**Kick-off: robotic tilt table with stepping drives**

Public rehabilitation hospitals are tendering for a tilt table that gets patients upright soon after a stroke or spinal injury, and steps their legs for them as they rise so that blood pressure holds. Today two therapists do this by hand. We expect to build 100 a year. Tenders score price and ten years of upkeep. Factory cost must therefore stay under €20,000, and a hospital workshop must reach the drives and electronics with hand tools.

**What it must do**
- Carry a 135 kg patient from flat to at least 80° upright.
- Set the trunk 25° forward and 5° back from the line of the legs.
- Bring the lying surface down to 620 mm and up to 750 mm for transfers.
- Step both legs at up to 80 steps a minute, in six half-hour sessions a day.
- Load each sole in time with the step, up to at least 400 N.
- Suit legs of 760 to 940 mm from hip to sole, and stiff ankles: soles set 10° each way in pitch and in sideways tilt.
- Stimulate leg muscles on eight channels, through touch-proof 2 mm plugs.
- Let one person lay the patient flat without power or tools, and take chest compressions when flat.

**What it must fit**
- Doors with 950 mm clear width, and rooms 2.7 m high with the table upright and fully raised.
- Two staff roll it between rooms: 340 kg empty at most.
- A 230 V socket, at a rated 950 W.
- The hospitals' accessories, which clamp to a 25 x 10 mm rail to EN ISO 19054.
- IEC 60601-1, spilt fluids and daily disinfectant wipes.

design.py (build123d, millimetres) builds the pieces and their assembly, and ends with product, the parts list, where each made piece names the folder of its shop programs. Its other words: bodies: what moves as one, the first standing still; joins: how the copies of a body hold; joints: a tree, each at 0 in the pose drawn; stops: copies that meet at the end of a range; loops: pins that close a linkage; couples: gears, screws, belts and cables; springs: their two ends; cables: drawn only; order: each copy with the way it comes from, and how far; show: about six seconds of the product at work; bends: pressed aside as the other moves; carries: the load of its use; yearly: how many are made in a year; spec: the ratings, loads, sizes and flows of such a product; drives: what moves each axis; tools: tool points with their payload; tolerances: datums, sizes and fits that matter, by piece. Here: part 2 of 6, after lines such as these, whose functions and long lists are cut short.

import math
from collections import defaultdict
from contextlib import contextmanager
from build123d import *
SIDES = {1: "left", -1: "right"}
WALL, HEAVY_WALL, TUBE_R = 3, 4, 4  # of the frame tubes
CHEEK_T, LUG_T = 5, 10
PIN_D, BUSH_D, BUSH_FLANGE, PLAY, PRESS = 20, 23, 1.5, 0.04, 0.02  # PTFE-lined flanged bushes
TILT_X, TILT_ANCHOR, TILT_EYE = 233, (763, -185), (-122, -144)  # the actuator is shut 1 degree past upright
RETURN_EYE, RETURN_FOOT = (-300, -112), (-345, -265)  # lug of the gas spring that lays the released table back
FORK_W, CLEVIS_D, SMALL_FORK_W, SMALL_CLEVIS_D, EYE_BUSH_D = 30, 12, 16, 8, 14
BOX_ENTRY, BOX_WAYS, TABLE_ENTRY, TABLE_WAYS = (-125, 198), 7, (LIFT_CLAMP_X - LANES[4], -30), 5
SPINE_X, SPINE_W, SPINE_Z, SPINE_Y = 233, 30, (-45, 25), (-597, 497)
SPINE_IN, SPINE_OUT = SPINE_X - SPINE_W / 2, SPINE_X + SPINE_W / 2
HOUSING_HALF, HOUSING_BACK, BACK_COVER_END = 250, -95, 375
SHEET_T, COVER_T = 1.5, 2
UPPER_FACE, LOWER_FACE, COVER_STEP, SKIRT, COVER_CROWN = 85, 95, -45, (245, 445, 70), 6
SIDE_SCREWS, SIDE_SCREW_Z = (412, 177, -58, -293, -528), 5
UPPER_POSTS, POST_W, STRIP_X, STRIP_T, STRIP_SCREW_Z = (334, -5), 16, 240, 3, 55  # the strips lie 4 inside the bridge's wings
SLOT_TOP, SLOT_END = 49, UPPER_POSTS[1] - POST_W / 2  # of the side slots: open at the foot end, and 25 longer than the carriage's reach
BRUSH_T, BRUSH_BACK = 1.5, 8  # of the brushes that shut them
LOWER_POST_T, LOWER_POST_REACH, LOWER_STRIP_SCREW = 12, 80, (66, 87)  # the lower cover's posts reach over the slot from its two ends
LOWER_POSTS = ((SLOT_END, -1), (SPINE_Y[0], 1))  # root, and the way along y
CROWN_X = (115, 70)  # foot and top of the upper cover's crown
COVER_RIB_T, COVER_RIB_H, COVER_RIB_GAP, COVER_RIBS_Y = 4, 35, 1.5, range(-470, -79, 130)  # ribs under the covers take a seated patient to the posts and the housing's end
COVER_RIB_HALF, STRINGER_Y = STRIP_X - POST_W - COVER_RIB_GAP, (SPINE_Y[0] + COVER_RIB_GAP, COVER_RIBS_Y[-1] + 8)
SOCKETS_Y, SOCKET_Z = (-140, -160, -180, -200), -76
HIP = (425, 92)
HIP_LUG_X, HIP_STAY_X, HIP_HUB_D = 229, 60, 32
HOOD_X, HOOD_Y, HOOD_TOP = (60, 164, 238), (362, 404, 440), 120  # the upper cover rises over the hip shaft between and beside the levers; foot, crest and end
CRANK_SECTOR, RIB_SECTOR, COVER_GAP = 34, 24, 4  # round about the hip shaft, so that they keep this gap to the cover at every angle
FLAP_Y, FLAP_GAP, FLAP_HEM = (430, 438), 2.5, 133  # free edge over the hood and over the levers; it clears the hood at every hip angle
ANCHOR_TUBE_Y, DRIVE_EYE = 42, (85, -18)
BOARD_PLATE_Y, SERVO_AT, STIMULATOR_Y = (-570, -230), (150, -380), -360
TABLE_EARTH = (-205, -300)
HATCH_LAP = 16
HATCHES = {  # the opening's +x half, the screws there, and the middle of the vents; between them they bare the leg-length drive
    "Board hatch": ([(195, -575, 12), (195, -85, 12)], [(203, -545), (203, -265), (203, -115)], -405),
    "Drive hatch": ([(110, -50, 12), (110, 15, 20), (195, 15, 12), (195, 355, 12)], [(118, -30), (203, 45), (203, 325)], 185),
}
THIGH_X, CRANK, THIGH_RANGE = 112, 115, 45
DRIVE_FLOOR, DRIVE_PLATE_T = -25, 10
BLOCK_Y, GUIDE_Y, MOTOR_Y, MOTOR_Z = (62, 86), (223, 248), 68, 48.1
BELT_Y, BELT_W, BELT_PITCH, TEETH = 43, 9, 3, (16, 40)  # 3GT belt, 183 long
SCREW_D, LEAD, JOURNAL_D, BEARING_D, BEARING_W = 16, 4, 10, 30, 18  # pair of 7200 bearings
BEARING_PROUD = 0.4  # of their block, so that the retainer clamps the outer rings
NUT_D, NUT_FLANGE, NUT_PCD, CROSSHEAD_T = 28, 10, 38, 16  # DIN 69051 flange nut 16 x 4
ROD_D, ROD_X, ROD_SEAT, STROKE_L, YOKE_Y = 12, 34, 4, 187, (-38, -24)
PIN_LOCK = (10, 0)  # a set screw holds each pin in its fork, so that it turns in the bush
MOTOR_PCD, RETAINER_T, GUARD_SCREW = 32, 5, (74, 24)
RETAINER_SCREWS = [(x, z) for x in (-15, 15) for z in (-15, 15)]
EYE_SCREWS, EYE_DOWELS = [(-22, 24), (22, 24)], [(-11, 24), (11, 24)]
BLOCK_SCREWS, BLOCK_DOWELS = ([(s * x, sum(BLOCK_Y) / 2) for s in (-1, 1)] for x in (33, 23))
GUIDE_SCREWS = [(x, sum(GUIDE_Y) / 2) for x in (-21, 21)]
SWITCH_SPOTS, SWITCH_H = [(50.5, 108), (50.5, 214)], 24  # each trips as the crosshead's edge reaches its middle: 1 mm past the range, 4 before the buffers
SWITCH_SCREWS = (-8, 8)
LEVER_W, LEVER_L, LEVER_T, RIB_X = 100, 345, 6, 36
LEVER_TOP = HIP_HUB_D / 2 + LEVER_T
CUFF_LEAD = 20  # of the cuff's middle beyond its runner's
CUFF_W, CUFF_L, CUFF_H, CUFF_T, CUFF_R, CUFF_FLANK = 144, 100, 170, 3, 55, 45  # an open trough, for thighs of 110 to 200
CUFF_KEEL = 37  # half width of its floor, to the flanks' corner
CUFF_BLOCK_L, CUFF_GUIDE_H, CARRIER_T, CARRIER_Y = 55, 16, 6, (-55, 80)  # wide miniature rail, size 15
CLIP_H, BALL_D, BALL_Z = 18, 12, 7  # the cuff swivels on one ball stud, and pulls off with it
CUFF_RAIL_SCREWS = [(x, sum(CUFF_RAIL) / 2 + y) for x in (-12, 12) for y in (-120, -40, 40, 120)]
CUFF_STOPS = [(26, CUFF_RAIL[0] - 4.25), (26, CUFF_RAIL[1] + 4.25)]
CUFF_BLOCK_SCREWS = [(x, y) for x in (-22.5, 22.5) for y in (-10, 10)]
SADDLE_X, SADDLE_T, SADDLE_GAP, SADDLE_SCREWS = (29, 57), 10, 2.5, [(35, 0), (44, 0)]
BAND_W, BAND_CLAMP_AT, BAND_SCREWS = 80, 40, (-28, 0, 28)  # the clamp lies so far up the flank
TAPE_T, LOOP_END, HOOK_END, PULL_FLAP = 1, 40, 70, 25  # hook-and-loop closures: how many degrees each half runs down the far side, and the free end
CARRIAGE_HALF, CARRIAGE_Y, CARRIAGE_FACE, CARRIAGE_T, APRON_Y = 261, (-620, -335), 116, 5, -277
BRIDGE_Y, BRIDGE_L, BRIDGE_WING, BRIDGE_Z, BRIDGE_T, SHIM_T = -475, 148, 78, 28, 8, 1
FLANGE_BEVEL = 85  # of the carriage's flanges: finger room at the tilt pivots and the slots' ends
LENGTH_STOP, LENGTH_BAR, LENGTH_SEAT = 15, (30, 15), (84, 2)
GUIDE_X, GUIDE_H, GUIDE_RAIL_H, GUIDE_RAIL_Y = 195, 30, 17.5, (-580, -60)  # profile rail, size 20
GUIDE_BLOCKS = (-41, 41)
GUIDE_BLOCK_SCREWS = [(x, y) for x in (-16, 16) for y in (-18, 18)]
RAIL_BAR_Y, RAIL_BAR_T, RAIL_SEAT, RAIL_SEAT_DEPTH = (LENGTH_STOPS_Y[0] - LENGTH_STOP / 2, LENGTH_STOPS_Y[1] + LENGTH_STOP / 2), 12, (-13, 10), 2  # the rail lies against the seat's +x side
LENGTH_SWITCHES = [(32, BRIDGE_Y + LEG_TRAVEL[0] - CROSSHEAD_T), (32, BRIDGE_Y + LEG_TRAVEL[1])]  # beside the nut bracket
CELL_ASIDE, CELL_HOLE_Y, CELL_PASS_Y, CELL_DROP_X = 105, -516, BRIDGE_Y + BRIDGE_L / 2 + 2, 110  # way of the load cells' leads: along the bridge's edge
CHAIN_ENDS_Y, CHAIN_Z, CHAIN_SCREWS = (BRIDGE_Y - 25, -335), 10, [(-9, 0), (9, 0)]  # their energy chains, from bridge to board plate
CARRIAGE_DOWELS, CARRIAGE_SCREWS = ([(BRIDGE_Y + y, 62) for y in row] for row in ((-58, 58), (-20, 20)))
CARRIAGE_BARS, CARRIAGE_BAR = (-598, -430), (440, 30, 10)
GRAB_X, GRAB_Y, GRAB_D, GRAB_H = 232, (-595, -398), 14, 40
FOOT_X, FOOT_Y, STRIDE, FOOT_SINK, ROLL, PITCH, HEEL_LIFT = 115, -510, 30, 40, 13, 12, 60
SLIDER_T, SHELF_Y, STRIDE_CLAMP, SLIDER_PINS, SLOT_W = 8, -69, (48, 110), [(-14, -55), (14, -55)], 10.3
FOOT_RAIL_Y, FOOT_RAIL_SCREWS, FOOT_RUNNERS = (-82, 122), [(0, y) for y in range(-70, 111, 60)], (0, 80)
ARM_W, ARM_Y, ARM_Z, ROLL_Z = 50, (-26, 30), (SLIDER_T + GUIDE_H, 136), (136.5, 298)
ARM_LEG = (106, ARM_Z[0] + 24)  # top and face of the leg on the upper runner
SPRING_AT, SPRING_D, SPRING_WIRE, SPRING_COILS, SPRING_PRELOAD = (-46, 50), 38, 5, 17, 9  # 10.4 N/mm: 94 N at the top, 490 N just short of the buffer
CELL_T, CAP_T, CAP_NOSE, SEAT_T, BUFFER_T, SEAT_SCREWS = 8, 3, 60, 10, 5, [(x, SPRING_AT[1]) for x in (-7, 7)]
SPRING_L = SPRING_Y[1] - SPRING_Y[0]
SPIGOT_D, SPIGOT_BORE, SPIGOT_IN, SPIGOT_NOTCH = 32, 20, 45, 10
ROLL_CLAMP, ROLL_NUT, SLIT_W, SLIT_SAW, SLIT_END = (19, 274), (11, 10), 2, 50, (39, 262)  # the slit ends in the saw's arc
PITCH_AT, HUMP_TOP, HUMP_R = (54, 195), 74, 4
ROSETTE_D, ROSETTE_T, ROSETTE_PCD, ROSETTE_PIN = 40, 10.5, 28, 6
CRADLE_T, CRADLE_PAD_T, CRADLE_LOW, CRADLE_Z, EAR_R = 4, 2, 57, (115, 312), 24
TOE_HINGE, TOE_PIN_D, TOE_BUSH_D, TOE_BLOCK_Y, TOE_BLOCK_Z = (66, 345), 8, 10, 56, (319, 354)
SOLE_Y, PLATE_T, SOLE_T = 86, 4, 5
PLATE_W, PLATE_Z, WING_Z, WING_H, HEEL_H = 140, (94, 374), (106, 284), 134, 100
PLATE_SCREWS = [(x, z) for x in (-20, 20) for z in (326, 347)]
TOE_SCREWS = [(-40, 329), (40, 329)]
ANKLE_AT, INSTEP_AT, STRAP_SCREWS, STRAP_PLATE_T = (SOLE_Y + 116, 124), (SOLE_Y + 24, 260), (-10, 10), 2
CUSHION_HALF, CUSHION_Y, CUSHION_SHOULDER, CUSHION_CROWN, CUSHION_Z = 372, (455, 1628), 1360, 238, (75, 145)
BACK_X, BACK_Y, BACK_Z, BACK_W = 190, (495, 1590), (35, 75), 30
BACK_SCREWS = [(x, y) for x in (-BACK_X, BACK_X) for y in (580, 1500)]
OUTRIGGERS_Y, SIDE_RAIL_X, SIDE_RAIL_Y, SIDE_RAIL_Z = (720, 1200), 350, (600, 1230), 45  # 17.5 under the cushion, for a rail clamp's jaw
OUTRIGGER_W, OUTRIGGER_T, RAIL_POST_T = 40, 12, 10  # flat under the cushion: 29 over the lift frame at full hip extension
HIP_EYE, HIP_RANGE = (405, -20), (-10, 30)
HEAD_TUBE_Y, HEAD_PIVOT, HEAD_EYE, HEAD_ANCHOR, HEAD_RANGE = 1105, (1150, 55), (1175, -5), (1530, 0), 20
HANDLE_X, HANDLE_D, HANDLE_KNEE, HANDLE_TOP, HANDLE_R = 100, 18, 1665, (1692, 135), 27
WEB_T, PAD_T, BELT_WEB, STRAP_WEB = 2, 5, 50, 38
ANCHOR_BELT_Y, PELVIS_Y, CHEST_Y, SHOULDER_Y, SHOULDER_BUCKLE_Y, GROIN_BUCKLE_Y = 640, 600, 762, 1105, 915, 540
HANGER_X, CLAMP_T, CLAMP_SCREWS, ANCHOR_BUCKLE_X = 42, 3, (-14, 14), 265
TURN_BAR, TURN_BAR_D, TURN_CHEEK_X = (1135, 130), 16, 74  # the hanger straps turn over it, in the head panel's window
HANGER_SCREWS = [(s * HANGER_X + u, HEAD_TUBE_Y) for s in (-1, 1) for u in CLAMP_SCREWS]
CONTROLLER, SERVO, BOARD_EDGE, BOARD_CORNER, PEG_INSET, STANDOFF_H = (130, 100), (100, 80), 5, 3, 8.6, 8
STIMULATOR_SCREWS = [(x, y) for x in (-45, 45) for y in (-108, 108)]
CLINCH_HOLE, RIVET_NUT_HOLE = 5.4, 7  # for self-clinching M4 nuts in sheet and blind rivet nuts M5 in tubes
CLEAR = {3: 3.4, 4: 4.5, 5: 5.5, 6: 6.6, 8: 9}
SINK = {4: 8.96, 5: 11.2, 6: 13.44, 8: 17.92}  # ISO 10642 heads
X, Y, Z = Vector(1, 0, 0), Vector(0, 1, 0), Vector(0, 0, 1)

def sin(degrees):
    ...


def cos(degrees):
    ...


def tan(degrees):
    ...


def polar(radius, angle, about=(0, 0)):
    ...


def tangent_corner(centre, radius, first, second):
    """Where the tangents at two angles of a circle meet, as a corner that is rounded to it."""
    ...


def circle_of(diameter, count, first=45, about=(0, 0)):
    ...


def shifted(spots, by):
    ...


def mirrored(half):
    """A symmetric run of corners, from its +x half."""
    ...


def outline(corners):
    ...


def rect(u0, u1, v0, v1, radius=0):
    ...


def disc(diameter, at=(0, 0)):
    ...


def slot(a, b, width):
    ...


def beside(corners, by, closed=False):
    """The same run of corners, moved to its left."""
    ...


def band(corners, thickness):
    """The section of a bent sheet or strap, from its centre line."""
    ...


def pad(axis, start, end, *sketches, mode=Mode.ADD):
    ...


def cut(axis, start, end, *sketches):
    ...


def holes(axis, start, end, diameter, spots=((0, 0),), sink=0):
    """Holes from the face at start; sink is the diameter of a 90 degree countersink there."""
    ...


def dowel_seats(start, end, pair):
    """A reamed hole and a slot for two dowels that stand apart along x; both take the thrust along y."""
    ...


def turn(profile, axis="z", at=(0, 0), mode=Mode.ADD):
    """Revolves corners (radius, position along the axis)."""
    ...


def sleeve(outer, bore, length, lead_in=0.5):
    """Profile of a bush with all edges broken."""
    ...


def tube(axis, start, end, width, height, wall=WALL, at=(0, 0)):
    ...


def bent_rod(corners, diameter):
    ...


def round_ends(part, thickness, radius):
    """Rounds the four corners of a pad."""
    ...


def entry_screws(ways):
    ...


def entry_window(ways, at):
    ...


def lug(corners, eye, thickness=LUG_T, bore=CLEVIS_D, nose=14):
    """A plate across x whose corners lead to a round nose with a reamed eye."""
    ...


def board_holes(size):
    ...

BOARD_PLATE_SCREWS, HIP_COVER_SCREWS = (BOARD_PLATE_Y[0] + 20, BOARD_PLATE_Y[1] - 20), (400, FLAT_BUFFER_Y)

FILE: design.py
def make_length_stop():
    half = LENGTH_STOP / 2
    with BuildPart() as p:  # meets the bridge inside the rail, beyond a finger's reach
        pad("z", BRIDGE_Z - GUIDE_H + RAIL_SEAT_DEPTH - RAIL_BAR_T, BRIDGE_Z + BRIDGE_T, rect(-half, half, -half, half))
    return p.part


def make_upper_post():
    height = UPPER_FACE - COVER_T - SPINE_Z[1]
    with BuildPart() as p:
        pad("z", 0, height, rect(-POST_W / 2, POST_W / 2, -POST_W / 2, POST_W / 2))
        holes("z", height, height - 14, 4)
        holes("x", POST_W / 2, -POST_W / 2, 4, [(0, STRIP_SCREW_Z - SPINE_Z[1])])
    return p.part


def make_lower_post():
    half, low, neck, top = LOWER_POST_T / 2, SLOT_TOP + BRUSH_BACK + 1, UPPER_FACE - COVER_T - 2, LOWER_FACE - COVER_T
    rise, end = LOWER_STRIP_SCREW[0] - 8, LOWER_POST_REACH + 8
    with BuildPart() as p:
        pad("x", -half, half, outline([(0, low), (end, low, 6), (end, top), (rise, top), (rise, neck, 3), (0, neck)]))
        holes("z", top, top - 14, 4, [(0, LOWER_POST_REACH)])
        holes("x", half, -half, 4, [LOWER_STRIP_SCREW])
    return p.part


UPPER_COVER_SCREWS = [(s * (STRIP_X - POST_W / 2), y) for s in SIDES for y in UPPER_POSTS]
LOWER_COVER_SCREWS = [(s * (STRIP_X - LOWER_POST_T / 2), root + way * LOWER_POST_REACH) for s in SIDES for root, way in LOWER_POSTS]
STRIP_SCREWS = [(y, STRIP_SCREW_Z) for y in UPPER_POSTS] + [(root + way * LOWER_STRIP_SCREW[0], LOWER_STRIP_SCREW[1]) for root, way in LOWER_POSTS]


def make_side_strip():
    half, beam, upper, lower = STRIP_T / 2, SPINE_Z[1] + 0.5, UPPER_FACE - COVER_T, LOWER_FACE - COVER_T
    with BuildPart() as p:
        pad("x", -half, half, outline([(SPINE_Y[0], SLOT_TOP), (SLOT_END, SLOT_TOP, 3), (SLOT_END, beam), (SKIRT[1], beam), (SKIRT[1], upper),
                                       (COVER_STEP - 4, upper), (COVER_STEP - 24, lower), (SPINE_Y[0], lower)]))
        holes("x", half, -half, CLEAR[4], STRIP_SCREWS)
    return p.part


def hood_line(crown):
    """The centre line of a tongue of the hood, from the cover's face or from its crown."""
    (foot, crest, tip), low, top = HOOD_Y, UPPER_FACE - COVER_T / 2, HOOD_TOP - COVER_T / 2
    return [(foot - 6, low + crown), (foot + crown * (crest - foot) / (top - low), low + crown, 3), (crest, top, 3), (tip, top)]


def crown_line(edge):
    """The centre line of the upper cover's face, from an edge to the top of its crown."""
    (foot, top), middle = CROWN_X, UPPER_FACE - COVER_T / 2
    return [(edge, middle, 3), (foot, middle, 3), (top, middle + COVER_CROWN, 3)]


def make_upper_cover():
    edge, (skirt_from, end, skirt_z) = HOUSING_HALF - COVER_T / 2, SKIRT
    centre, inner, outer = HOOD_X
    notches = [(THIGH_X - RIB_X, RIB_SECTOR), (THIGH_X, CRANK_SECTOR), (THIGH_X + RIB_X, RIB_SECTOR)]
    with BuildPart() as p:
        pad("y", COVER_STEP, end, band(mirrored([(edge, skirt_z), *crown_line(edge)]), COVER_T))
        cut("z", skirt_z, HOOD_TOP, *(rect(s * (HOUSING_HALF - 4.5), s * (HOUSING_HALF + 1), COVER_STEP - 1, skirt_from) for s in SIDES))
        cut("z", skirt_z, HOOD_TOP, rect(-outer - 2, outer + 2, HIP[0] - HIP_HUB_D / 2 - COVER_GAP, end + 10))
        for s in SIDES:
            cut("z", skirt_z, HOOD_TOP, *(rect(s * x - LUG_T / 2 - COVER_GAP, s * x + LUG_T / 2 + COVER_GAP, HIP[0] - sector - COVER_GAP, end, 3) for x, sector in notches))
        for left, right, crown in ((-outer, -inner, 0), (-centre, centre, COVER_CROWN), (inner, outer, 0)):
            cut("z", skirt_z, HOOD_TOP, rect(left - 2, right + 2, HOOD_Y[0] - 5, end))
            pad("x", left, right, band(hood_line(crown), COVER_T))
        holes("z", UPPER_FACE, UPPER_FACE - COVER_T, CLEAR[4], UPPER_COVER_SCREWS)
    return p.part


def make_hood_cheek():
    _, foot, crest, _ = (corner[:2] for corner in beside(hood_line(0), -COVER_T / 2))
    with BuildPart() as p:  # shuts the side of a tongue, which the lever passes
        pad("x", -COVER_T / 2, COVER_T / 2, outline([(*foot, 1), (crest[0], foot[1], 10), (*crest, 2)]))
    return p.part


def make_crown_rib():
    (end, under, _), *crown = beside(mirrored(crown_line(COVER_RIB_HALF)), COVER_T / 2)[:3]
    with BuildPart() as p:  # under the upper cover, between the posts at its foot end
        pad("y", -COVER_RIB_T / 2, COVER_RIB_T / 2, outline(mirrored([(end, under - COVER_RIB_H, 3), (end, under), *crown])))
    return p.part


def make_hip_flap():
    (centre, inner, outer), face, level = HOOD_X, CUSHION_Y[0] - WEB_T / 2, HOOD_TOP + FLAP_GAP + WEB_T / 2
    with BuildPart() as p:  # sewn to the cushion's edge, it sheds what is spilt onto the hood and the levers
        pad("x", -outer - 8, outer + 8, band([(FLAP_Y[0], level), (face, level, 3), (face, FLAP_HEM)], WEB_T))
        cut("z", HOOD_TOP, FLAP_HEM, *(rect(s * centre, s * inner, FLAP_Y[0] - 5, FLAP_Y[1], 3) for s in SIDES))
    return p.part


def make_lower_cover():
    middle, half = LOWER_FACE - COVER_T / 2, HOUSING_HALF - 4
    with BuildPart() as p:
        pad("x", -half, half, band([(SPINE_Y[0] - WALL, middle), (COVER_STEP - 20, middle, 3), (COVER_STEP - 1, UPPER_FACE)], COVER_T))
        cut("z", UPPER_FACE - 5, LOWER_FACE, rect(-112, 112, COVER_STEP - 25, COVER_STEP + 5))
        pad("z", LOWER_FACE - COVER_T, LOWER_FACE, rect(-110, 110, COVER_STEP - 26, COVER_STEP - 0.5))
        holes("z", LOWER_FACE, LOWER_FACE - COVER_T, CLEAR[4], LOWER_COVER_SCREWS)
    return p.part


def make_cover_rib():
    with BuildPart() as p:  # across the lower cover, from stringer to stringer
        pad("y", -COVER_RIB_T / 2, COVER_RIB_T / 2, rect(-COVER_RIB_HALF, COVER_RIB_HALF, -COVER_RIB_H, 0))
    return p.part


def make_cover_stringer():
    with BuildPart() as p:  # spans the side slot, inside the lower cover's posts
        pad("x", -COVER_RIB_T / 2, COVER_RIB_T / 2, rect(*STRINGER_Y, -COVER_RIB_H, 0))
    return p.part


def hatch_outline(name, grow=0):
    return outline(beside(mirrored(HATCHES[name][0]), -grow, closed=True))


def make_back_cover():
    edge, floor, top = SPINE_OUT + SHEET_T / 2, HOUSING_BACK + SHEET_T / 2, SPINE_Z[1]
    with BuildPart() as p:
        pad("y", SPINE_Y[0] - WALL, SKIRT[1], band(mirrored([(edge, top), (edge, floor, 2.25)]), SHEET_T))
        cut("x", -HOUSING_HALF, HOUSING_HALF, rect(BACK_COVER_END, SKIRT[1] + 10, HOUSING_BACK - 10, SPINE_Z[0], 3), slot((0, 0), (0, top + 10), 34))
        holes("x", HOUSING_HALF, -HOUSING_HALF, CLEAR[5], [(y, SIDE_SCREW_Z) for y in SIDE_SCREWS])
        holes("x", HOUSING_HALF, -HOUSING_HALF, 12, [(y, SOCKET_Z) for y in SOCKETS_Y])
        cut("z", HOUSING_BACK, HOUSING_BACK + SHEET_T, rect(TILT_X - 7, TILT_X + 7, SOCKETS_Y[1] + 4, -15, 3), rect(-TILT_X - 7, 7 - TILT_X, RETURN_EYE[0] - 26, RETURN_EYE[0] + 23, 3))  # for the lugs
        cut("z", HOUSING_BACK, HOUSING_BACK + SHEET_T, entry_window(TABLE_WAYS, TABLE_ENTRY))
        holes("z", HOUSING_BACK, HOUSING_BACK + SHEET_T, CLINCH_HOLE, shifted(entry_screws(TABLE_WAYS), TABLE_ENTRY))
        for name, (_, screws, _) in HATCHES.items():
            cut("z", HOUSING_BACK, HOUSING_BACK + SHEET_T, hatch_outline(name))
            holes("z", HOUSING_BACK, HOUSING_BACK + SHEET_T, CLINCH_HOLE, mirrored(screws))
    return p.part


def hatch(name):
    _, screws, middle = HATCHES[name]
    pad("z", -SHEET_T, 0, hatch_outline(name, HATCH_LAP))
    holes("z", -SHEET_T, 0, CLEAR[4], mirrored(screws))
    cut("z", -SHEET_T, 0, *(slot((u, middle - 35), (u, middle + 35), 5) for u in range(-150, 151, 25)))  # vents


def make_board_hatch():
    with BuildPart() as p:
        hatch("Board hatch")
    return p.part


def make_drive_hatch():
    with BuildPart() as p:  # its tongue bares the leg-length drive's belt
        hatch("Drive hatch")
    return p.part


def make_hip_cover():
    under, half = SPINE_Z[0] - SHEET_T / 2, SPINE_OUT - 2
    with BuildPart() as p:
        pad("x", -half, half, band([(BACK_COVER_END - 1, HOUSING_BACK + 2), (BACK_COVER_END - 1, under, 2.25), (SPINE_Y[1] + 2, under, 2.25), (SPINE_Y[1] + 2, 12)], SHEET_T))
        cut("y", SPINE_Y[1], SPINE_Y[1] + 4, rect(-9, 9, -28, 20, 3))  # for the hip crank
        cut("z", SPINE_Z[0] - SHEET_T, SPINE_Z[0], *(slot((x - 20, BACK_COVER_END + 9), (x + 20, BACK_COVER_END + 9), 6) for x in range(-200, 201, 50)))  # drains, outside the back cover
        holes("z", SPINE_Z[0], SPINE_Z[0] - SHEET_T, CLEAR[5], [(s * SPINE_X, y) for s in SIDES for y in HIP_COVER_SCREWS])
    return p.part


BOARD_PLATE_NUTS = shifted(STIMULATOR_SCREWS, (0, STIMULATOR_Y)) + [TABLE_EARTH]


def switch_screws(spots):
    return [(x, y + v) for x, y in spots for v in SWITCH_SCREWS]


def chain_screws(y):
    return [at for s in SIDES for at in shifted(CHAIN_SCREWS, (s * CELL_DROP_X, y))]


def make_board_plate():
    half, (low, high), (x, y) = SPINE_OUT - 3, BOARD_PLATE_Y, LENGTH_SWITCHES[1]
    with BuildPart() as p:  # its tongue carries the upper limit switch
        pad("z", SPINE_Z[0] - 2, SPINE_Z[0], outline([(half, low, 5), (half, high, 5), (x + 52, high, 5), (x + 18, y + 20, 3), (x - 8, y + 20, 3), (x - 8, high, 3), (-half, high, 5), (-half, low, 5)]))
        cut("z", SPINE_Z[0] - 2, SPINE_Z[0], rect(-SPINE_OUT - 5, 9 - TILT_X, RETURN_FOOT[0] - 5, RETURN_FOOT[1] + 4, 3))
        holes("z", SPINE_Z[0], SPINE_Z[0] - 2, 3, switch_screws(LENGTH_SWITCHES) + chain_screws(CHAIN_ENDS_Y[1]))
        holes("z", SPINE_Z[0], SPINE_Z[0] - 2, CLEAR[5], [(s * SPINE_X, y) for s in SIDES for y in BOARD_PLATE_SCREWS])
        holes("z", SPINE_Z[0], SPINE_Z[0] - 2, 4.2, [at for s in SIDES for at in shifted(board_holes(SERVO), (s * SERVO_AT[0], SERVO_AT[1]))])
        holes("z", SPINE_Z[0], SPINE_Z[0] - 2, CLINCH_HOLE, BOARD_PLATE_NUTS)
    return p.part


HIP_SHAFT_HALF = HIP_LUG_X + LUG_T / 2
THIGH_HUB_L, BACK_HUB_X = 90, (160.5, 221.5)


def make_hip_shaft():
    r, half = (PIN_D - PLAY) / 2, HIP_SHAFT_HALF
    with BuildPart() as p:
        turn([(0, -half), (r - 0.6, -half), (r, 1 - half), (r, half - 1), (r - 0.6, half), (0, half)])
        holes("z", half, half - 22, 8)
        holes("z", -half, 22 - half, 8)
    return p.part


# ================================================================ thigh drives
def make_drive_plate():
    with BuildPart() as p:
        pad("z", DRIVE_FLOOR - DRIVE_PLATE_T, DRIVE_FLOOR, outline(mirrored([(16, -14, 4), (36, 8, 8), (48, 60, 8), (60, 85, 8), (60, 230, 8), (45, GUIDE_Y[1], 4)])))
        holes("z", DRIVE_FLOOR - DRIVE_PLATE_T, DRIVE_FLOOR, CLEAR[6], EYE_SCREWS + BLOCK_SCREWS + GUIDE_SCREWS)
        for pair in (EYE_DOWELS, BLOCK_DOWELS):
            dowel_seats(DRIVE_FLOOR, DRIVE_FLOOR - DRIVE_PLATE_T, pair)
        holes("z", DRIVE_FLOOR, DRIVE_FLOOR - DRIVE_PLATE_T, 3, switch_screws(SWITCH_SPOTS))
    return p.part


FORK_GAP = LUG_T + 0.6


def make_drive_eye():
    with BuildPart() as p:
        pad("z", DRIVE_FLOOR, 14, outline(mirrored([(FORK_W / 2, -14, 2), (FORK_W / 2, 16, 5.5), (30, 16, 2), (30, 32, 2)])))
        cut("z", DRIVE_FLOOR, 14, slot((0, -20), (0, 15), FORK_GAP))
        holes("x", FORK_W / 2, -FORK_W / 2, CLEVIS_D)
        holes("z", 14, 0, 4, [PIN_LOCK])
        holes("z", DRIVE_FLOOR, 14, 6, EYE_SCREWS)
        holes("z", DRIVE_FLOOR, DRIVE_FLOOR + 10, 5 - PRESS, EYE_DOWELS)
    return p.part


def make_bearing_block():
    rear, shoulder, front = BLOCK_Y[0] + BEARING_PROUD, BLOCK_Y[0] + BEARING_W, BLOCK_Y[1]
    with BuildPart() as p:
        pad("y", rear, front, outline(mirrored([(40, DRIVE_FLOOR, 2), (40, 0, 6), (25, 10, 10), (25, MOTOR_Z + 25, 12)])))
        holes("y", rear, shoulder, BEARING_D, sink=BEARING_D + 1)
        holes("y", rear, front, 24)
        holes("y", front, MOTOR_Y, 43, [(0, MOTOR_Z)])
        holes("y", rear, MOTOR_Y, 22.5, [(0, MOTOR_Z)])  # round the motor's pilot, with play to set the belt
        holes("y", rear, MOTOR_Y, 3.6, circle_of(MOTOR_PCD, 4, about=(0, MOTOR_Z)))
        holes("y", rear, front, 4, RETAINER_SCREWS)
        holes("z", DRIVE_FLOOR, DRIVE_FLOOR + 18, 6, BLOCK_SCREWS)
        holes("z", DRIVE_FLOOR, DRIVE_FLOOR + 10, 5 - PRESS, BLOCK_DOWELS)
        for s in SIDES:
            holes("x", s * 25, s * 13, 4, [GUARD_SCREW])
    return p.part


def make_bearing_retainer():
    with BuildPart() as p:
        pad("y", BLOCK_Y[0] - RETAINER_T, BLOCK_Y[0], rect(-22, 22, -22, 22, 6))
        holes("y", BLOCK_Y[0] - RETAINER_T, BLOCK_Y[0], 25)
        holes("y", BLOCK_Y[0] - RETAINER_T, BLOCK_Y[0], CLEAR[4], RETAINER_SCREWS)
    return p.part


def make_belt_guard():
    face, edge, top, (y, z) = BELT_Y - 4, 25 + SHEET_T / 2, MOTOR_Z + 15, GUARD_SCREW
    floor, shy = DRIVE_FLOOR + 1, BLOCK_Y[0] - 2
    with BuildPart() as p:
        pad("z", floor + 4, top - 4, band(mirrored([(edge, y + 8), (edge, face, 2.25)]), SHEET_T))
        cut("x", -30, 30, rect(shy, y + 10, floor, z - 7), rect(shy, y + 10, z + 7, top))
        pad("x", -21, 21, band([(face + 10, floor + SHEET_T / 2), (face, floor + SHEET_T / 2, 2.25), (face, top, 2.25), (shy, top)], SHEET_T))  # the short lip passes the screw's end in front of the anchor tube
        holes("y", face - 1, face + 1, 22)
        holes("x", 30, -30, CLEAR[4], [GUARD_SCREW])
    return p.part


ROD_SPOTS = [(-ROD_X, 0), (ROD_X, 0)]


def make_guide_block():
    with BuildPart() as p:
        pad("y", *GUIDE_Y, outline(mirrored([(45, DRIVE_FLOOR, 2), (45, 12, 6), (18, 22, 10)])))
        holes("y", *GUIDE_Y, NUT_D + 2)
        holes("y", *GUIDE_Y, ROD_D + 2, ROD_SPOTS, ROD_D + 3)
        holes("z", DRIVE_FLOOR, DRIVE_FLOOR + 17, 6, GUIDE_SCREWS)
    return p.part


def nut_seat(play):
    holes("y", 0, CROSSHEAD_T, NUT_D + play, sink=NUT_D + play + 1)
    holes("y", 0, CROSSHEAD_T, 5, circle_of(NUT_PCD, 4))


def make_crosshead():
    with BuildPart() as p:
        pad("y", 0, CROSSHEAD_T, outline(mirrored([(22, -22, 8), (44, -10, 6), (44, 10, 6), (22, 22, 8)])))
        nut_seat(0.1)
        holes("y", CROSSHEAD_T, CROSSHEAD_T - ROD_SEAT, ROD_D, ROD_SPOTS)
        holes("y", 0, CROSSHEAD_T, CLEAR[6], ROD_SPOTS)
    return p.part


def make_guide_rod():
    r, length = (ROD_D - PLAY) / 2, STROKE_L + YOKE_Y[0] - CROSSHEAD_T + 2 * ROD_SEAT
    with BuildPart() as p:
        turn([(0, 0), (r - 0.5, 0), (r, 0.5), (r, length - 0.5), (r - 0.5, length), (0, length)])
        holes("z", 0, 18, 6)
        holes("z", length, length - 18, 6)
    return p.part


def make_yoke():
    rear, front = YOKE_Y
    with BuildPart() as p:
        pad("z", -13, 13, outline(mirrored([(44, rear, 3), (44, front, 3), (FORK_W / 2, front, 8.5), (FORK_W / 2, 13, 2)])))
        cut("z", -13, 13, slot((0, front), (0, 20), FORK_GAP))
        holes("x", FORK_W / 2, -FORK_W / 2, CLEVIS_D)
        holes("z", -13, 0, 4, [PIN_LOCK])
        holes("y", rear, rear + ROD_SEAT, ROD_D, ROD_SPOTS)
        holes("y", rear, front, CLEAR[6], ROD_SPOTS)
    return p.part


# ================================================================ thigh levers and cuffs
CRANK_EYE = polar(CRANK, THIGH_RANGE / 2 - 90)


def make_thigh_hub():
    with BuildPart() as p:
        turn([(r, z - THIGH_HUB_L / 2) for r, z in sleeve(HIP_HUB_D, BUSH_D, THIGH_HUB_L)])
    return p.part


def sector(radius):
    """The corners of that edge of a lever's crank or rib which passes through the upper cover."""
    start, end = 188, 194 + THIGH_RANGE
    return [(*polar(radius / cos(10), start - 10), 3), tangent_corner((0, 0), radius, start, end), polar(radius / cos(10), end + 10)]


def make_thigh_crank():
    r, (y, z) = HIP_HUB_D / 2, CRANK_EYE
    with BuildPart() as p:  # its long leg is the lever's rib
        lug([(-6, r), (20 - LEVER_L, r), (20 - LEVER_L, r - 6), (-150, 3), *sector(CRANK_SECTOR)[:2], (*sector(CRANK_SECTOR)[2], 20), (y - 12, z - 5), (y + 12, z + 5), (r + 8, -12, 20), (r + 4, 4), (0, 4)], CRANK_EYE, bore=EYE_BUSH_D)
        holes("x", LUG_T / 2, -LUG_T / 2, HIP_HUB_D + 0.2)
    return p.part


def make_thigh_rib():
    r = HIP_HUB_D / 2
    with BuildPart() as p:
        pad("x", -LUG_T / 2, LUG_T / 2, outline([(-6, r), (20 - LEVER_L, r), (20 - LEVER_L, r - 6), (-150, 3), *sector(RIB_SECTOR), (-6, -11)]))
        holes("x", LUG_T / 2, -LUG_T / 2, HIP_HUB_D)
    return p.part


def make_thigh_lever():
    with BuildPart() as p:
        pad("z", LEVER_TOP - LEVER_T, LEVER_TOP, outline(mirrored([(THIGH_HUB_L / 2, 14, 3), (THIGH_HUB_L / 2, -20, 3), (LEVER_W / 2, -28, 3), (LEVER_W / 2, -150, 6), (LEVER_W / 2 - 6, -156, 2), (LEVER_W / 2 - 6, -LEVER_L, 12)])))
        holes("z", LEVER_TOP, LEVER_TOP - LEVER_T, CLEAR[4], CUFF_RAIL_SCREWS)
        holes("z", LEVER_TOP, LEVER_TOP - LEVER_T, 5, CUFF_STOPS)
    return p.part


def make_cuff_carrier():
    with BuildPart() as p:
        pad("z", 0, CARRIER_T, rect(-LEVER_W / 2, LEVER_W / 2, *CARRIER_Y, 12))
        holes("z", CARRIER_T, 0, CLEAR[4], shifted(CUFF_BLOCK_SCREWS, (0, CUFF_LEAD)) + mirrored(SADDLE_SCREWS))
        holes("z", CARRIER_T, 0, 6)
    return p.part


FLANK_L = (CUFF_W / 2 - CUFF_KEEL) / cos(CUFF_FLANK)


def on_flank(along, out=0):
    """A point so far up the shell's flank, and outside its centre line."""
    return polar(out, CUFF_FLANK - 90, polar(along, CUFF_FLANK, (CUFF_KEEL, CUFF_T / 2)))

def flank_frame(s, out):
    """The frame of a band clamp: x along the cuff, z outward."""
    x, z = on_flank(BAND_CLAMP_AT, out)
    return Plane((s * x, 0, z), x_dir=Y, z_dir=(s * sin(CUFF_FLANK), 0, -cos(CUFF_FLANK)))


def flank_holes(diameter, sides):
    extrude([flank_frame(s, 0) * disc(diameter, (u, 0)) for s in sides for u in BAND_SCREWS], amount=2 * CUFF_T, both=True, mode=Mode.SUBTRACT)


def cuff_line(beyond=0):
    return mirrored([on_flank(FLANK_L + beyond), (*on_flank(0), CUFF_R)])


def make_cuff_saddle():
    (inner, outer), hollow = SADDLE_X, [(x, z + CLIP_H, radius) for x, z, radius in beside(cuff_line(20), CUFF_T / 2 + SADDLE_GAP)]
    with BuildPart() as p:  # a side push tips the shell about this horn, so the stud holds 170 N sideways as well
        pad("y", -SADDLE_T / 2, SADDLE_T / 2, outline([(inner, 0), (LEVER_W / 2, 0), (outer, CLIP_H, 5), (outer, CLIP_H + 25), (inner, CLIP_H + 25)]))
        cut("y", -SADDLE_T / 2, SADDLE_T / 2, outline(hollow))
        holes("z", 0, 11, 4, SADDLE_SCREWS)
    return p.part


def make_cuff_shell():
    with BuildPart() as p:  # every screw ends flush with its inside
        pad("y", -CUFF_L / 2, CUFF_L / 2, band(cuff_line(), CUFF_T))
        round_ends(p.part, CUFF_T, 10)
        holes("z", CUFF_T, 0, CLEAR[4], sink=SINK[4])
        flank_holes(4, SIDES)
    return p.part


def make_cuff_pad():
    with BuildPart() as p:
        pad("y", -CUFF_L / 2 - 5, CUFF_L / 2 + 5, band(beside(cuff_line(3), -(CUFF_T + PAD_T) / 2), PAD_T))
        round_ends(p.part, PAD_T, 15)
    return p.part


def arch(half, top, radius, down, tail=0):
    """A strap's run from its +x leg over the top, and so many degrees down the far side."""
    lead = radius * tan(down / 2)
    far = (radius - half - lead, top)
    return [(half, top, radius), (*far, radius), polar(lead + tail, 180 + down, far)]


def closure(layer, half, top, radius, leg=0):
    """The four layers of a hook-and-loop closure, from the inside: strap, loop tape, hook tape, tongue. The tongue comes from the other side."""
    if layer == "strap":
        return arch(half, top, radius, LOOP_END)
    if layer == "loop":
        rise = (WEB_T + TAPE_T) / 2
        return [(half + rise, top - radius - leg), *arch(half + rise, top + rise, radius + rise, LOOP_END - 5)]
    rise = WEB_T / 2 + 1.5 * TAPE_T if layer == "hook" else WEB_T + 2 * TAPE_T
    over = arch(half + rise, top + rise, radius + rise, HOOK_END, PULL_FLAP * (layer == "tongue"))[1:]
    return [(-x, *rest) for x, *rest in [(half - radius, top + rise) if layer == "hook" else (half, top + rise, radius), *over]]


BAND_OUT = (CUFF_T + WEB_T) / 2
BAND_KNEE = on_flank(FLANK_L + 6, BAND_OUT)
CUFF_ARCH = (BAND_KNEE[0], CUFF_H, 62, 60)


def cuff_strap(layer, s):
    foot = [(s * x, *rest) for x, *rest in (on_flank(BAND_CLAMP_AT - 9, BAND_OUT), (*BAND_KNEE, 5))]
    strip("y", BAND_W, foot + closure(layer, *CUFF_ARCH))
    flank_holes(CLEAR[4], [s])


def make_cuff_band():
    with BuildPart() as p:
        cuff_strap("strap", 1)
    return p.part


def make_cuff_tongue():
    with BuildPart() as p:
        cuff_strap("tongue", -1)
    return p.part


def clamp_plate(length, thickness, size, screws):
    """Squeezes the whole width of a strap's end."""
    pad("z", 0, thickness, rect(-length / 2, length / 2, -7, 7, 3))
    holes("z", thickness, 0, CLEAR[size], [(u, 0) for u in screws])


def make_band_clamp():
    with BuildPart() as p:
        clamp_plate(BAND_W, CLAMP_T, 4, BAND_SCREWS)
    return p.part


# ================================================================ foot carriage
CARRIAGE_IN = CARRIAGE_HALF - CARRIAGE_T
CELL_HOLES = {s: (s * FOOT_X - CELL_ASIDE, CELL_HOLE_Y) for s in SIDES}
NUT_BRACKET_SCREWS = [(-16, -CROSSHEAD_T / 2), (16, -CROSSHEAD_T / 2)]


def bridge_block_screws():
    return [at for s in SIDES for y in GUIDE_BLOCKS for at in shifted(GUIDE_BLOCK_SCREWS, (s * GUIDE_X, BRIDGE_Y + y))]


def make_bridge():
    edge, middle, top = CARRIAGE_IN - SHIM_T - BRIDGE_T / 2, BRIDGE_Z + BRIDGE_T / 2, BRIDGE_Z + BRIDGE_T
    with BuildPart() as p:
        pad("y", BRIDGE_Y - BRIDGE_L / 2, BRIDGE_Y + BRIDGE_L / 2, band(mirrored([(edge, BRIDGE_WING), (edge, middle, 19)]), BRIDGE_T))
        holes("z", top, BRIDGE_Z, CLEAR[5], bridge_block_screws())
        holes("z", top, BRIDGE_Z, CLEAR[6], shifted(NUT_BRACKET_SCREWS, (0, BRIDGE_Y)))
        holes("z", top, BRIDGE_Z, 5, [(0, BRIDGE_Y - CROSSHEAD_T / 2)])
        holes("x", CARRIAGE_IN, -CARRIAGE_IN, 6, CARRIAGE_SCREWS)
        holes("x", CARRIAGE_IN, -CARRIAGE_IN, 10 - PRESS, CARRIAGE_DOWELS)  # the dowels carry the standing load; the screws only close the joint
        holes("z", BRIDGE_Z, top, 3, chain_screws(CHAIN_ENDS_Y[0]))
        holes("z", top, BRIDGE_Z, 10, [(s * CELL_DROP_X, BRIDGE_Y) for s in SIDES])  # load cell leads
    return p.part


def make_carriage_shim():
    (low, z), (high, _) = CARRIAGE_DOWELS
    with BuildPart() as p:  # fills the gap that lets the two folded pieces go together; its thickness is picked to suit
        pad("x", -SHIM_T / 2, SHIM_T / 2, rect(low - 12, high + 12, z - 12, BRIDGE_WING, 3))
        holes("x", SHIM_T / 2, -SHIM_T / 2, 10.5, CARRIAGE_DOWELS)
        holes("x", SHIM_T / 2, -SHIM_T / 2, CLEAR[6], CARRIAGE_SCREWS)
    return p.part


def make_nut_bracket():
    top = DRIVE_EYE[1] - BRIDGE_Z
    with BuildPart() as p:
        pad("y", 0, CROSSHEAD_T, outline(mirrored([(25, top, 2), (25, 23, 14)])))
        nut_seat(0.6)  # the nut finds its place on the screw, and is tightened next to the bearing
        holes("z", top, top + 18, 6, [(x, -y) for x, y in NUT_BRACKET_SCREWS])
        holes("z", top, top + 10, 5 - PRESS, [(0, CROSSHEAD_T / 2)])
    return p.part


def make_carriage():
    edge, middle, back = CARRIAGE_HALF - CARRIAGE_T / 2, CARRIAGE_FACE - CARRIAGE_T / 2, CARRIAGE_FACE - CARRIAGE_T
    (pin_x, pin_y), (clamp_x, clamp_y) = SLIDER_PINS[1], STRIDE_CLAMP
    with BuildPart() as p:
        pad("y", *CARRIAGE_Y, band(mirrored([(edge, 0), (edge, middle, 10)]), CARRIAGE_T))
        round_ends(p.part, CARRIAGE_T, 10)
        cut("x", -CARRIAGE_HALF, CARRIAGE_HALF, outline([(CARRIAGE_Y[1] - FLANGE_BEVEL, -1), (CARRIAGE_Y[1] + 1, -1), (CARRIAGE_Y[1] + 1, FLANGE_BEVEL)]))
        for x in (-FOOT_X, FOOT_X):
            cut("z", back, CARRIAGE_FACE, slot((x - pin_x - STRIDE, FOOT_Y + pin_y), (x + pin_x + STRIDE, FOOT_Y + pin_y), SLOT_W),
                slot((x + clamp_x - STRIDE - 6, FOOT_Y + clamp_y), (x + clamp_x + STRIDE + 6, FOOT_Y + clamp_y), SLOT_W))
        holes("z", CARRIAGE_FACE, back, CLEAR[6], [(s * GRAB_X, y) for s in SIDES for y in GRAB_Y])
        holes("z", CARRIAGE_FACE, back, 10, CELL_HOLES.values())  # load cell leads
        holes("x", CARRIAGE_HALF, -CARRIAGE_HALF, CLEAR[6], CARRIAGE_SCREWS)
        holes("x", CARRIAGE_HALF, -CARRIAGE_HALF, 10, CARRIAGE_DOWELS)
    return p.part


def make_carriage_bar():
    length, width, depth = CARRIAGE_BAR
    with BuildPart() as p:
        pad("x", -length / 2, length / 2, rect(-width / 2, width / 2, -depth, 0))
    return p.part


def make_apron():
    top, face = CARRIAGE_Y[1] + 1, LOWER_FACE + 4.5
    with BuildPart() as p:
        pad("x", -CARRIAGE_HALF + 2, CARRIAGE_HALF - 2, band([(APRON_Y, face), (top, face, 3), (top, CARRIAGE_FACE - 1)], 2))
        cut("z", LOWER_FACE, CARRIAGE_FACE, *(rect(s * (HOUSING_HALF - 3), s * (CARRIAGE_HALF + 5), top + 6, APRON_Y + 10, 2) for s in SIDES))
    return p.part


GRAB_LINE = [(Vector(0, GRAB_Y[end], z), radius) for end, z, radius in ((0, 0, 0), (0, GRAB_H, 21), (1, GRAB_H, 21), (1, 0, 0))]


def make_grab_handle():
    with BuildPart() as p:
        bent_rod(GRAB_LINE, GRAB_D)
        holes("z", 0, 14, 6, [(0, y) for y in GRAB_Y])
    return p.part


# ================================================================ foot units
def make_slider():
    middle, (clamp_x, clamp_y), (spring_x, spring_z) = SLIDER_T / 2, STRIDE_CLAMP, SPRING_AT
    low, high, left, right = FOOT_RAIL_Y[0] - 4, FOOT_RAIL_Y[1] + 4, spring_x - 18, spring_x + 15
    edge, root = right + SLIDER_T, SHELF_Y + 36
    with BuildPart() as p:  # the shelf that is bent up beside the rail carries load cell and spring
        pad("x", left, right, band([(root + 5, middle), (SHELF_Y + middle, middle, 19), (SHELF_Y + middle, spring_z + SPRING_D / 2)], SLIDER_T))
        pad("z", 0, SLIDER_T, outline([(edge, low, 6), (36, low, 8), (36, -20, 20), (clamp_x + 22, 35, 20), (clamp_x + 22, high, 14), (edge, high, 8), (edge, 45, 20), (left, 0, 20),
                                       (left, root - 6), (right, root - 6), (right, root, 3), (edge, root, 3)]))
        cut("z", 0, SLIDER_T, rect(clamp_x - 8.2, clamp_x + 8.2, clamp_y - SLOT_W / 2, clamp_y + SLOT_W / 2, 0.5))  # takes the end of the slot nut's neck
        holes("z", SLIDER_T, 0, 10 - PRESS, SLIDER_PINS)
        holes("z", 0, SLIDER_T, CLEAR[6], FOOT_RAIL_SCREWS, SINK[6])
        holes("y", SHELF_Y, SHELF_Y + SLIDER_T, 8, [SPRING_AT])
    return p.part


def spacer(length, outer=16):
    turn(sleeve(outer, 8.5, length))


STRIDE_SPACER, PITCH_SPACER = (23, 20), 20


def make_stride_spacer():
    with BuildPart() as p:
        spacer(*STRIDE_SPACER)
    return p.part


def make_pitch_spacer():
    with BuildPart() as p:
        spacer(PITCH_SPACER)
    return p.part


RUNNER_SCREWS = [at for y in FOOT_RUNNERS for at in shifted(GUIDE_BLOCK_SCREWS, (0, y))]


def make_foot_arm():
    (low, high), (rear, front), (top, face) = ARM_Y, ARM_Z, ARM_LEG
    with BuildPart() as p:
        pad("x", -ARM_W / 2, ARM_W / 2, outline([(low, rear), (top, rear), (top, face), (high, face, 10), (high, front), (low, front)]))
        holes("z", rear, front, CLEAR[5], RUNNER_SCREWS)
        holes("z", front, face, 9.5, GUIDE_BLOCK_SCREWS)
        holes("z", front, front - SPIGOT_IN, SPIGOT_D - 0.1, sink=SPIGOT_D + 1)
        holes("y", top, top - 16, 6, SEAT_SCREWS)
    return p.part


def make_spring_seat():
    x, z = SPRING_AT
    with BuildPart() as p:
        pad("y", 0, SEAT_T, outline([(ARM_W / 2, ARM_Z[0] + 1, 3), (ARM_W / 2, ARM_LEG[1], 3), (x - 18, z + 19, 15), (x - 18, z - 19, 15), (x + 10, z - 19, 5), (-ARM_W / 2 - 2, ARM_Z[0] + 1, 5)]))
        holes("y", SEAT_T, 0, CLEAR[8], [SPRING_AT])
        holes("y", SEAT_T, 0, CLEAR[6], SEAT_SCREWS)
    return p.part


SPIGOT_OUT, SPIGOT_R = ROLL_Z[1] - 4 - ARM_Z[1], (SPIGOT_D - PLAY) / 2
NOTCH_Z = ROLL_CLAMP[1] - ARM_Z[1]
NOTCH_FLOOR = round(SPIGOT_R * cos(ROLL + math.degrees(math.acos((ROLL_CLAMP[0] - 4) / SPIGOT_R))), 1)


def make_spigot():
    with BuildPart() as p:  # ground, and pressed into the arm with 0.06 of interference
        turn([(r, z + 1 - SPIGOT_IN) for r, z in sleeve(2 * SPIGOT_R, SPIGOT_BORE, SPIGOT_IN + SPIGOT_OUT - 1, 1)])
        cut("x", -SPIGOT_D, SPIGOT_D, rect(NOTCH_FLOOR, SPIGOT_D, NOTCH_Z - SPIGOT_NOTCH / 2, NOTCH_Z + SPIGOT_NOTCH / 2))  # the clamp's stud lies here: it keeps the block on, and ends its roll
    return p.part


def make_spring_cap():
    r, nose = SPRING_D / 2, SPRING_D / 2 - SPRING_WIRE - 1
    with BuildPart() as p:  # its nose guides the spring and lands on the buffer
        turn([(4.25, -CAP_NOSE), (nose - 1, -CAP_NOSE), (nose, 1 - CAP_NOSE), (nose, 0), (r, 0), (r, CAP_T - 0.5), (r - 0.5, CAP_T), (4.25, CAP_T)])
    return p.part


def make_foot_spring():
    with BuildPart() as p:
        turn([(SPRING_D / 2 - SPRING_WIRE, 0), (SPRING_D / 2, 0), (SPRING_D / 2, SPRING_L), (SPRING_D / 2 - SPRING_WIRE, SPRING_L)])
    return p.part


CRADLE_IN, CRADLE_TOP = ARM_W / 2 + 2 * ROSETTE_T, SOLE_Y - CRADLE_PAD_T
HUMP_HALF = round(HUMP_R + (CRADLE_TOP - CRADLE_T - PITCH_AT[0] - HUMP_R - (HUMP_TOP - HUMP_R - PITCH_AT[0]) * cos(PITCH)) / sin(PITCH), 1)
ROSETTE_PINS = circle_of(ROSETTE_PCD, 4, about=PITCH_AT)


def make_roll_block():
    (low, high), (rear, front), z, half = ARM_Y, ROLL_Z, PITCH_AT[1], ARM_W / 2
    with BuildPart() as p:  # its slit nose clamps the spigot with 50 Nm; the hump's corners end the cradle's pitch
        pad("x", -half, half, outline([(low, rear), (high, rear), (high, z - HUMP_HALF, 9), (HUMP_TOP, z - HUMP_HALF, HUMP_R), (HUMP_TOP, z + HUMP_HALF, HUMP_R), (high, z + HUMP_HALF, 9), (high, front), (low, front)]))
        fillet(p.faces().sort_by(Axis.Z)[-1].edges().filter_by(Axis.Y), 8)
        holes("z", rear, front, SPIGOT_D, sink=SPIGOT_D + 1)
        holes("x", half, -half, 8.5, [ROLL_CLAMP])
        for s in SIDES:  # the nut goes in on the side away from the lever
            holes("x", s * half, s * (half - ROLL_NUT[1]), ROLL_NUT[0], [ROLL_CLAMP])
        cut("x", -SLIT_W / 2, SLIT_W / 2, slot(SLIT_END, (SLIT_END[0], front + SLIT_SAW), SLIT_SAW))
        holes("x", half, -half, 8, [PITCH_AT])
        holes("x", half, -half, ROSETTE_PIN - PRESS, ROSETTE_PINS)
    return p.part


def toe_stop(y):
    """Where the footplate's underside passes this height with the heel fully raised."""
    return y, TOE_HINGE[1] + (SOLE_Y - TOE_HINGE[0] - (y - TOE_HINGE[0]) * cos(HEEL_LIFT)) / sin(HEEL_LIFT)


def make_cradle():
    (y, z), (rear, front), edge, tab = PITCH_AT, CRADLE_Z, CRADLE_IN + CRADLE_T / 2, CRADLE_TOP - 2 * CRADLE_T - 1
    tip = y - EAR_R / sin(45)
    flank = CRADLE_LOW - tip
    side = outline([(CRADLE_TOP + 1, rear), (CRADLE_TOP + 1, front), (tab, front), toe_stop(tab), (*toe_stop(CRADLE_LOW), 4),
                    (CRADLE_LOW, z + flank, 20), (tip, z, EAR_R), (CRADLE_LOW, z - flank, 20), (CRADLE_LOW, rear, 10)])
    with BuildPart() as p:  # the footplate lies on its web and hinges in its tabs, whose bevels end the heel's lift
        pad("z", rear, PLATE_Z[1] + 5, band(mirrored([(edge, tip), (edge, CRADLE_TOP - CRADLE_T / 2, CRADLE_T * 1.5)]), CRADLE_T))
        pad("x", -PLATE_W / 2, PLATE_W / 2, side, mode=Mode.INTERSECT)
        holes("x", PLATE_W, -PLATE_W, 10.1, [PITCH_AT])
        holes("x", PLATE_W, -PLATE_W, ROSETTE_PIN - PRESS, ROSETTE_PINS)
        holes("x", PLATE_W, -PLATE_W, TOE_PIN_D - PRESS, [TOE_HINGE])
    return p.part


def make_cradle_pad():
    half = CRADLE_IN - CRADLE_T - 2
    with BuildPart() as p:  # the plate lands on it
        pad("y", CRADLE_TOP, SOLE_Y, rect(-half, half, CRADLE_Z[0] + 3, CRADLE_Z[1] - 4, 5))
    return p.part


TOE_BLOCK_HALF = CRADLE_IN - 0.5


def make_toe_block():
    with BuildPart() as p:
        pad("x", -TOE_BLOCK_HALF, TOE_BLOCK_HALF, rect(TOE_BLOCK_Y, SOLE_Y, *TOE_BLOCK_Z))
        holes("x", TOE_BLOCK_HALF, -TOE_BLOCK_HALF, TOE_BUSH_D, [TOE_HINGE])
        holes("y", SOLE_Y, SOLE_Y - 11, 4, PLATE_SCREWS)
        holes("y", SOLE_Y, SOLE_Y - 11, 5, TOE_SCREWS)
    return p.part


def make_footplate():
    edge, middle, top, (heel, _), (wing_rear, wing_front) = PLATE_W / 2 - PLATE_T / 2, SOLE_Y + PLATE_T / 2, SOLE_Y + PLATE_T, PLATE_Z, WING_Z
    bend = 1.5 * PLATE_T
    with BuildPart() as p:
        pad("z", wing_rear, wing_front, band(mirrored([(edge, SOLE_Y + WING_H), (edge, middle, bend)]), PLATE_T))
        cut("x", -PLATE_W, PLATE_W, outline([(SOLE_Y + WING_H, wing_rear + 36), (SOLE_Y + 34, wing_front - 60), (SOLE_Y + 34, wing_front + 1), (SOLE_Y + WING_H + 1, wing_front + 1)]))
        pad("x", -50, 50, band([(SOLE_Y + HEEL_H, heel + PLATE_T / 2), (middle, heel + PLATE_T / 2, bend), (middle, wing_rear + 1)], PLATE_T))
        pad("y", SOLE_Y, top, outline(mirrored([(edge - bend, wing_front - 1), (edge - bend, wing_front + 5), (PLATE_W / 2, wing_front + 10), (PLATE_W / 2, PLATE_Z[1], 55)])))
        holes("y", top, SOLE_Y, CLEAR[4], PLATE_SCREWS, SINK[4])
        holes("y", top, SOLE_Y, CLEAR[5], TOE_SCREWS)
        holes("x", PLATE_W / 2, -PLATE_W / 2, 4, shifted([(u, 0) for u in STRAP_SCREWS], ANKLE_AT) + shifted([(0, u) for u in STRAP_SCREWS], INSTEP_AT))
    return p.part


def make_sole():
    inner, (heel, toe) = PLATE_W / 2 - 2 * PLATE_T, PLATE_Z
    with BuildPart() as p:
        pad("y", 0, SOLE_T, outline(mirrored([(inner, heel + 2 * PLATE_T, 25), (inner, WING_Z[1] + 3), (PLATE_W / 2, WING_Z[1] + 10), (PLATE_W / 2, toe, 55)])))
        holes("y", SOLE_T, 0, CLEAR[5], TOE_SCREWS)
    return p.part


def make_heel_pad():
    with BuildPart() as p:
        pad("z", 0, 10, rect(-50, 50, 0, HEEL_H + 15, 15))
    return p.part


ANKLE_ARCH, INSTEP_ARCH = ((PLATE_W + WEB_T) / 2, 110, 60), ((PLATE_W + WEB_T) / 2, 59, 50)


def foot_strap(layer, s, width, shape):
    strip("y", width, [(s * shape[0], -16), *closure(layer, *shape)])
    holes("x", s * PLATE_W, s * (PLATE_W / 2), CLEAR[4], [(u, 0) for u in STRAP_SCREWS])


def make_strap_plate():
    with BuildPart() as p:
        clamp_plate(STRAP_WEB, STRAP_PLATE_T, 4, STRAP_SCREWS)
    return p.part


def make_ankle_strap():
    with BuildPart() as p:
        foot_strap("strap", 1, STRAP_WEB, ANKLE_ARCH)
    return p.part


def make_ankle_tongue():
    with BuildPart() as p:
        foot_strap("tongue", -1, STRAP_WEB, ANKLE_ARCH)
    return p.part


def make_instep_strap():
    with BuildPart() as p:
        foot_strap("strap", 1, BELT_WEB, INSTEP_ARCH)
    return p.part


def make_instep_tongue():
    with BuildPart() as p:
        foot_strap("tongue", -1, BELT_WEB, INSTEP_ARCH)
    return p.part


# ================================================================ back section
BACK_MID, BACK_H, BACK_OUT = sum(BACK_Z) / 2, BACK_Z[1] - BACK_Z[0], BACK_X + BACK_W / 2


def make_back_tube():
    with BuildPart() as p:
        tube("y", BACK_Y[0] + 40, BACK_Y[1] - 40, BACK_W, BACK_H, at=(0, BACK_MID))
        holes("z", BACK_Z[1], BACK_Z[1] - WALL, CLEAR[6], [(0, y) for x, y in BACK_SCREWS if x > 0])
        holes("z", BACK_Z[0], BACK_Z[0] + WALL, 12, [(0, y) for x, y in BACK_SCREWS if x > 0])  # for head and key
    return p.part


def back_cross_tube(half):
    tube("x", -half, half, 40, BACK_H, at=(0, BACK_MID))


def make_hip_tube():
    with BuildPart() as p:
        back_cross_tube(BACK_OUT + 4)
    return p.part


def make_top_tube():
    with BuildPart() as p:
        back_cross_tube(BACK_OUT + 4)
        holes("y", 20, -20, 16, [(s * HANDLE_X, BACK_MID) for s in SIDES])
    return p.part


def make_handle_sleeve():
    with BuildPart() as p:  # keeps the handle's screw from crushing the tube
        spacer(40)
    return p.part


def make_head_tube():
    with BuildPart() as p:
        back_cross_tube(BACK_X - BACK_W / 2)
        holes("z", BACK_Z[0], BACK_Z[0] + WALL, RIVET_NUT_HOLE, shifted(HANGER_SCREWS, (0, -HEAD_TUBE_Y)))
    return p.part


def make_back_hub():
    with BuildPart() as p:
        turn(sleeve(HIP_HUB_D, BUSH_D, BACK_HUB_X[1] - BACK_HUB_X[0]))
    return p.part


def make_back_arm():
    y, z = HIP
    with BuildPart() as p:
        lug([(y - 12, z - 17), (y + 30, BACK_Z[0] + 12, 30), (BACK_Y[0], BACK_Z[0] + 4), (BACK_Y[0], BACK_Z[1] - 4), (y + 26, BACK_Z[1] - 4, 5), (y + 20, z)], HIP, bore=HIP_HUB_D + 0.2, nose=24)
    return p.part


def make_hip_crank():
    y, z = HIP_EYE
    with BuildPart() as p:
        lug([(y + 5, z - 12), (BACK_Y[0] + 36, BACK_Z[0] - 14), (BACK_Y[0] + 36, BACK_Z[0]), (BACK_Y[0], BACK_Z[0]), (BACK_Y[0], BACK_Z[1] - 4), (BACK_Y[0] - 15, BACK_Z[1] - 4), (y + 16, z + 16, 10), (y - 2, z + 13)], HIP_EYE, bore=EYE_BUSH_D)
    return p.part


def make_outrigger():
    with BuildPart() as p:
        pad("x", BACK_OUT, SIDE_RAIL_X, rect(-OUTRIGGER_W / 2, OUTRIGGER_W / 2, BACK_Z[1] - OUTRIGGER_T, BACK_Z[1]))
    return p.part


def make_rail_post():
    with BuildPart() as p:
        pad("z", SIDE_RAIL_Z - 12, BACK_Z[1] - OUTRIGGER_T, rect(SIDE_RAIL_X - RAIL_POST_T, SIDE_RAIL_X, -OUTRIGGER_W / 2, OUTRIGGER_W / 2))
        holes("x", SIDE_RAIL_X, SIDE_RAIL_X - RAIL_POST_T, 8, [(0, SIDE_RAIL_Z)])
    return p.part


def make_accessory_rail():
    with BuildPart() as p:  # EN ISO 19054 rail, 25 x 10
        pad("y", *SIDE_RAIL_Y, rect(-5, 5, -12.5, 12.5))
        holes("x", 5, -5, CLEAR[8], [(y, 0) for y in OUTRIGGERS_Y], SINK[8])
        holes("x", 5, -5, 5, [(ANCHOR_BELT_Y + v, 0) for v in CLAMP_SCREWS])
    return p.part


def make_turn_cheek():
    (y, z), root = TURN_BAR, HEAD_TUBE_Y + 20
    with BuildPart() as p:
        pad("x", -LUG_T / 2, LUG_T / 2, outline([(root, BACK_Z[0] + 4), (root + 12, BACK_Z[0] + 4), (root + 28, BACK_Z[1], 20), (y + 10, z + 10, 9), (root, z + 10, 9)]))
    return p.part


def make_turn_bar():
    half = TURN_CHEEK_X - LUG_T / 2
    with BuildPart() as p:
        pad("x", -half, half, disc(TURN_BAR_D))
    return p.part


def make_head_hinge_lug():
    y, z = HEAD_PIVOT
    with BuildPart() as p:
        lug([(HEAD_TUBE_Y + 20, z - 15), (y, z - 13), (y, z + 13), (HEAD_TUBE_Y + 20, z + 15)], HEAD_PIVOT)
    return p.part


def make_head_anchor():
    y, z = HEAD_ANCHOR
    with BuildPart() as p:
        lug([(y + 2, z - 8), (BACK_Y[1] - 5, BACK_Z[0] - 8), (BACK_Y[1] - 5, BACK_Z[0]), (BACK_Y[1] - 36, BACK_Z[0]), (y + 12, z + 12, 4), (y, z + 8)], HEAD_ANCHOR, 6, SMALL_CLEVIS_D, 9)
    return p.part


HEAD_PLATE_Z = CUSHION_Z[0] - 3
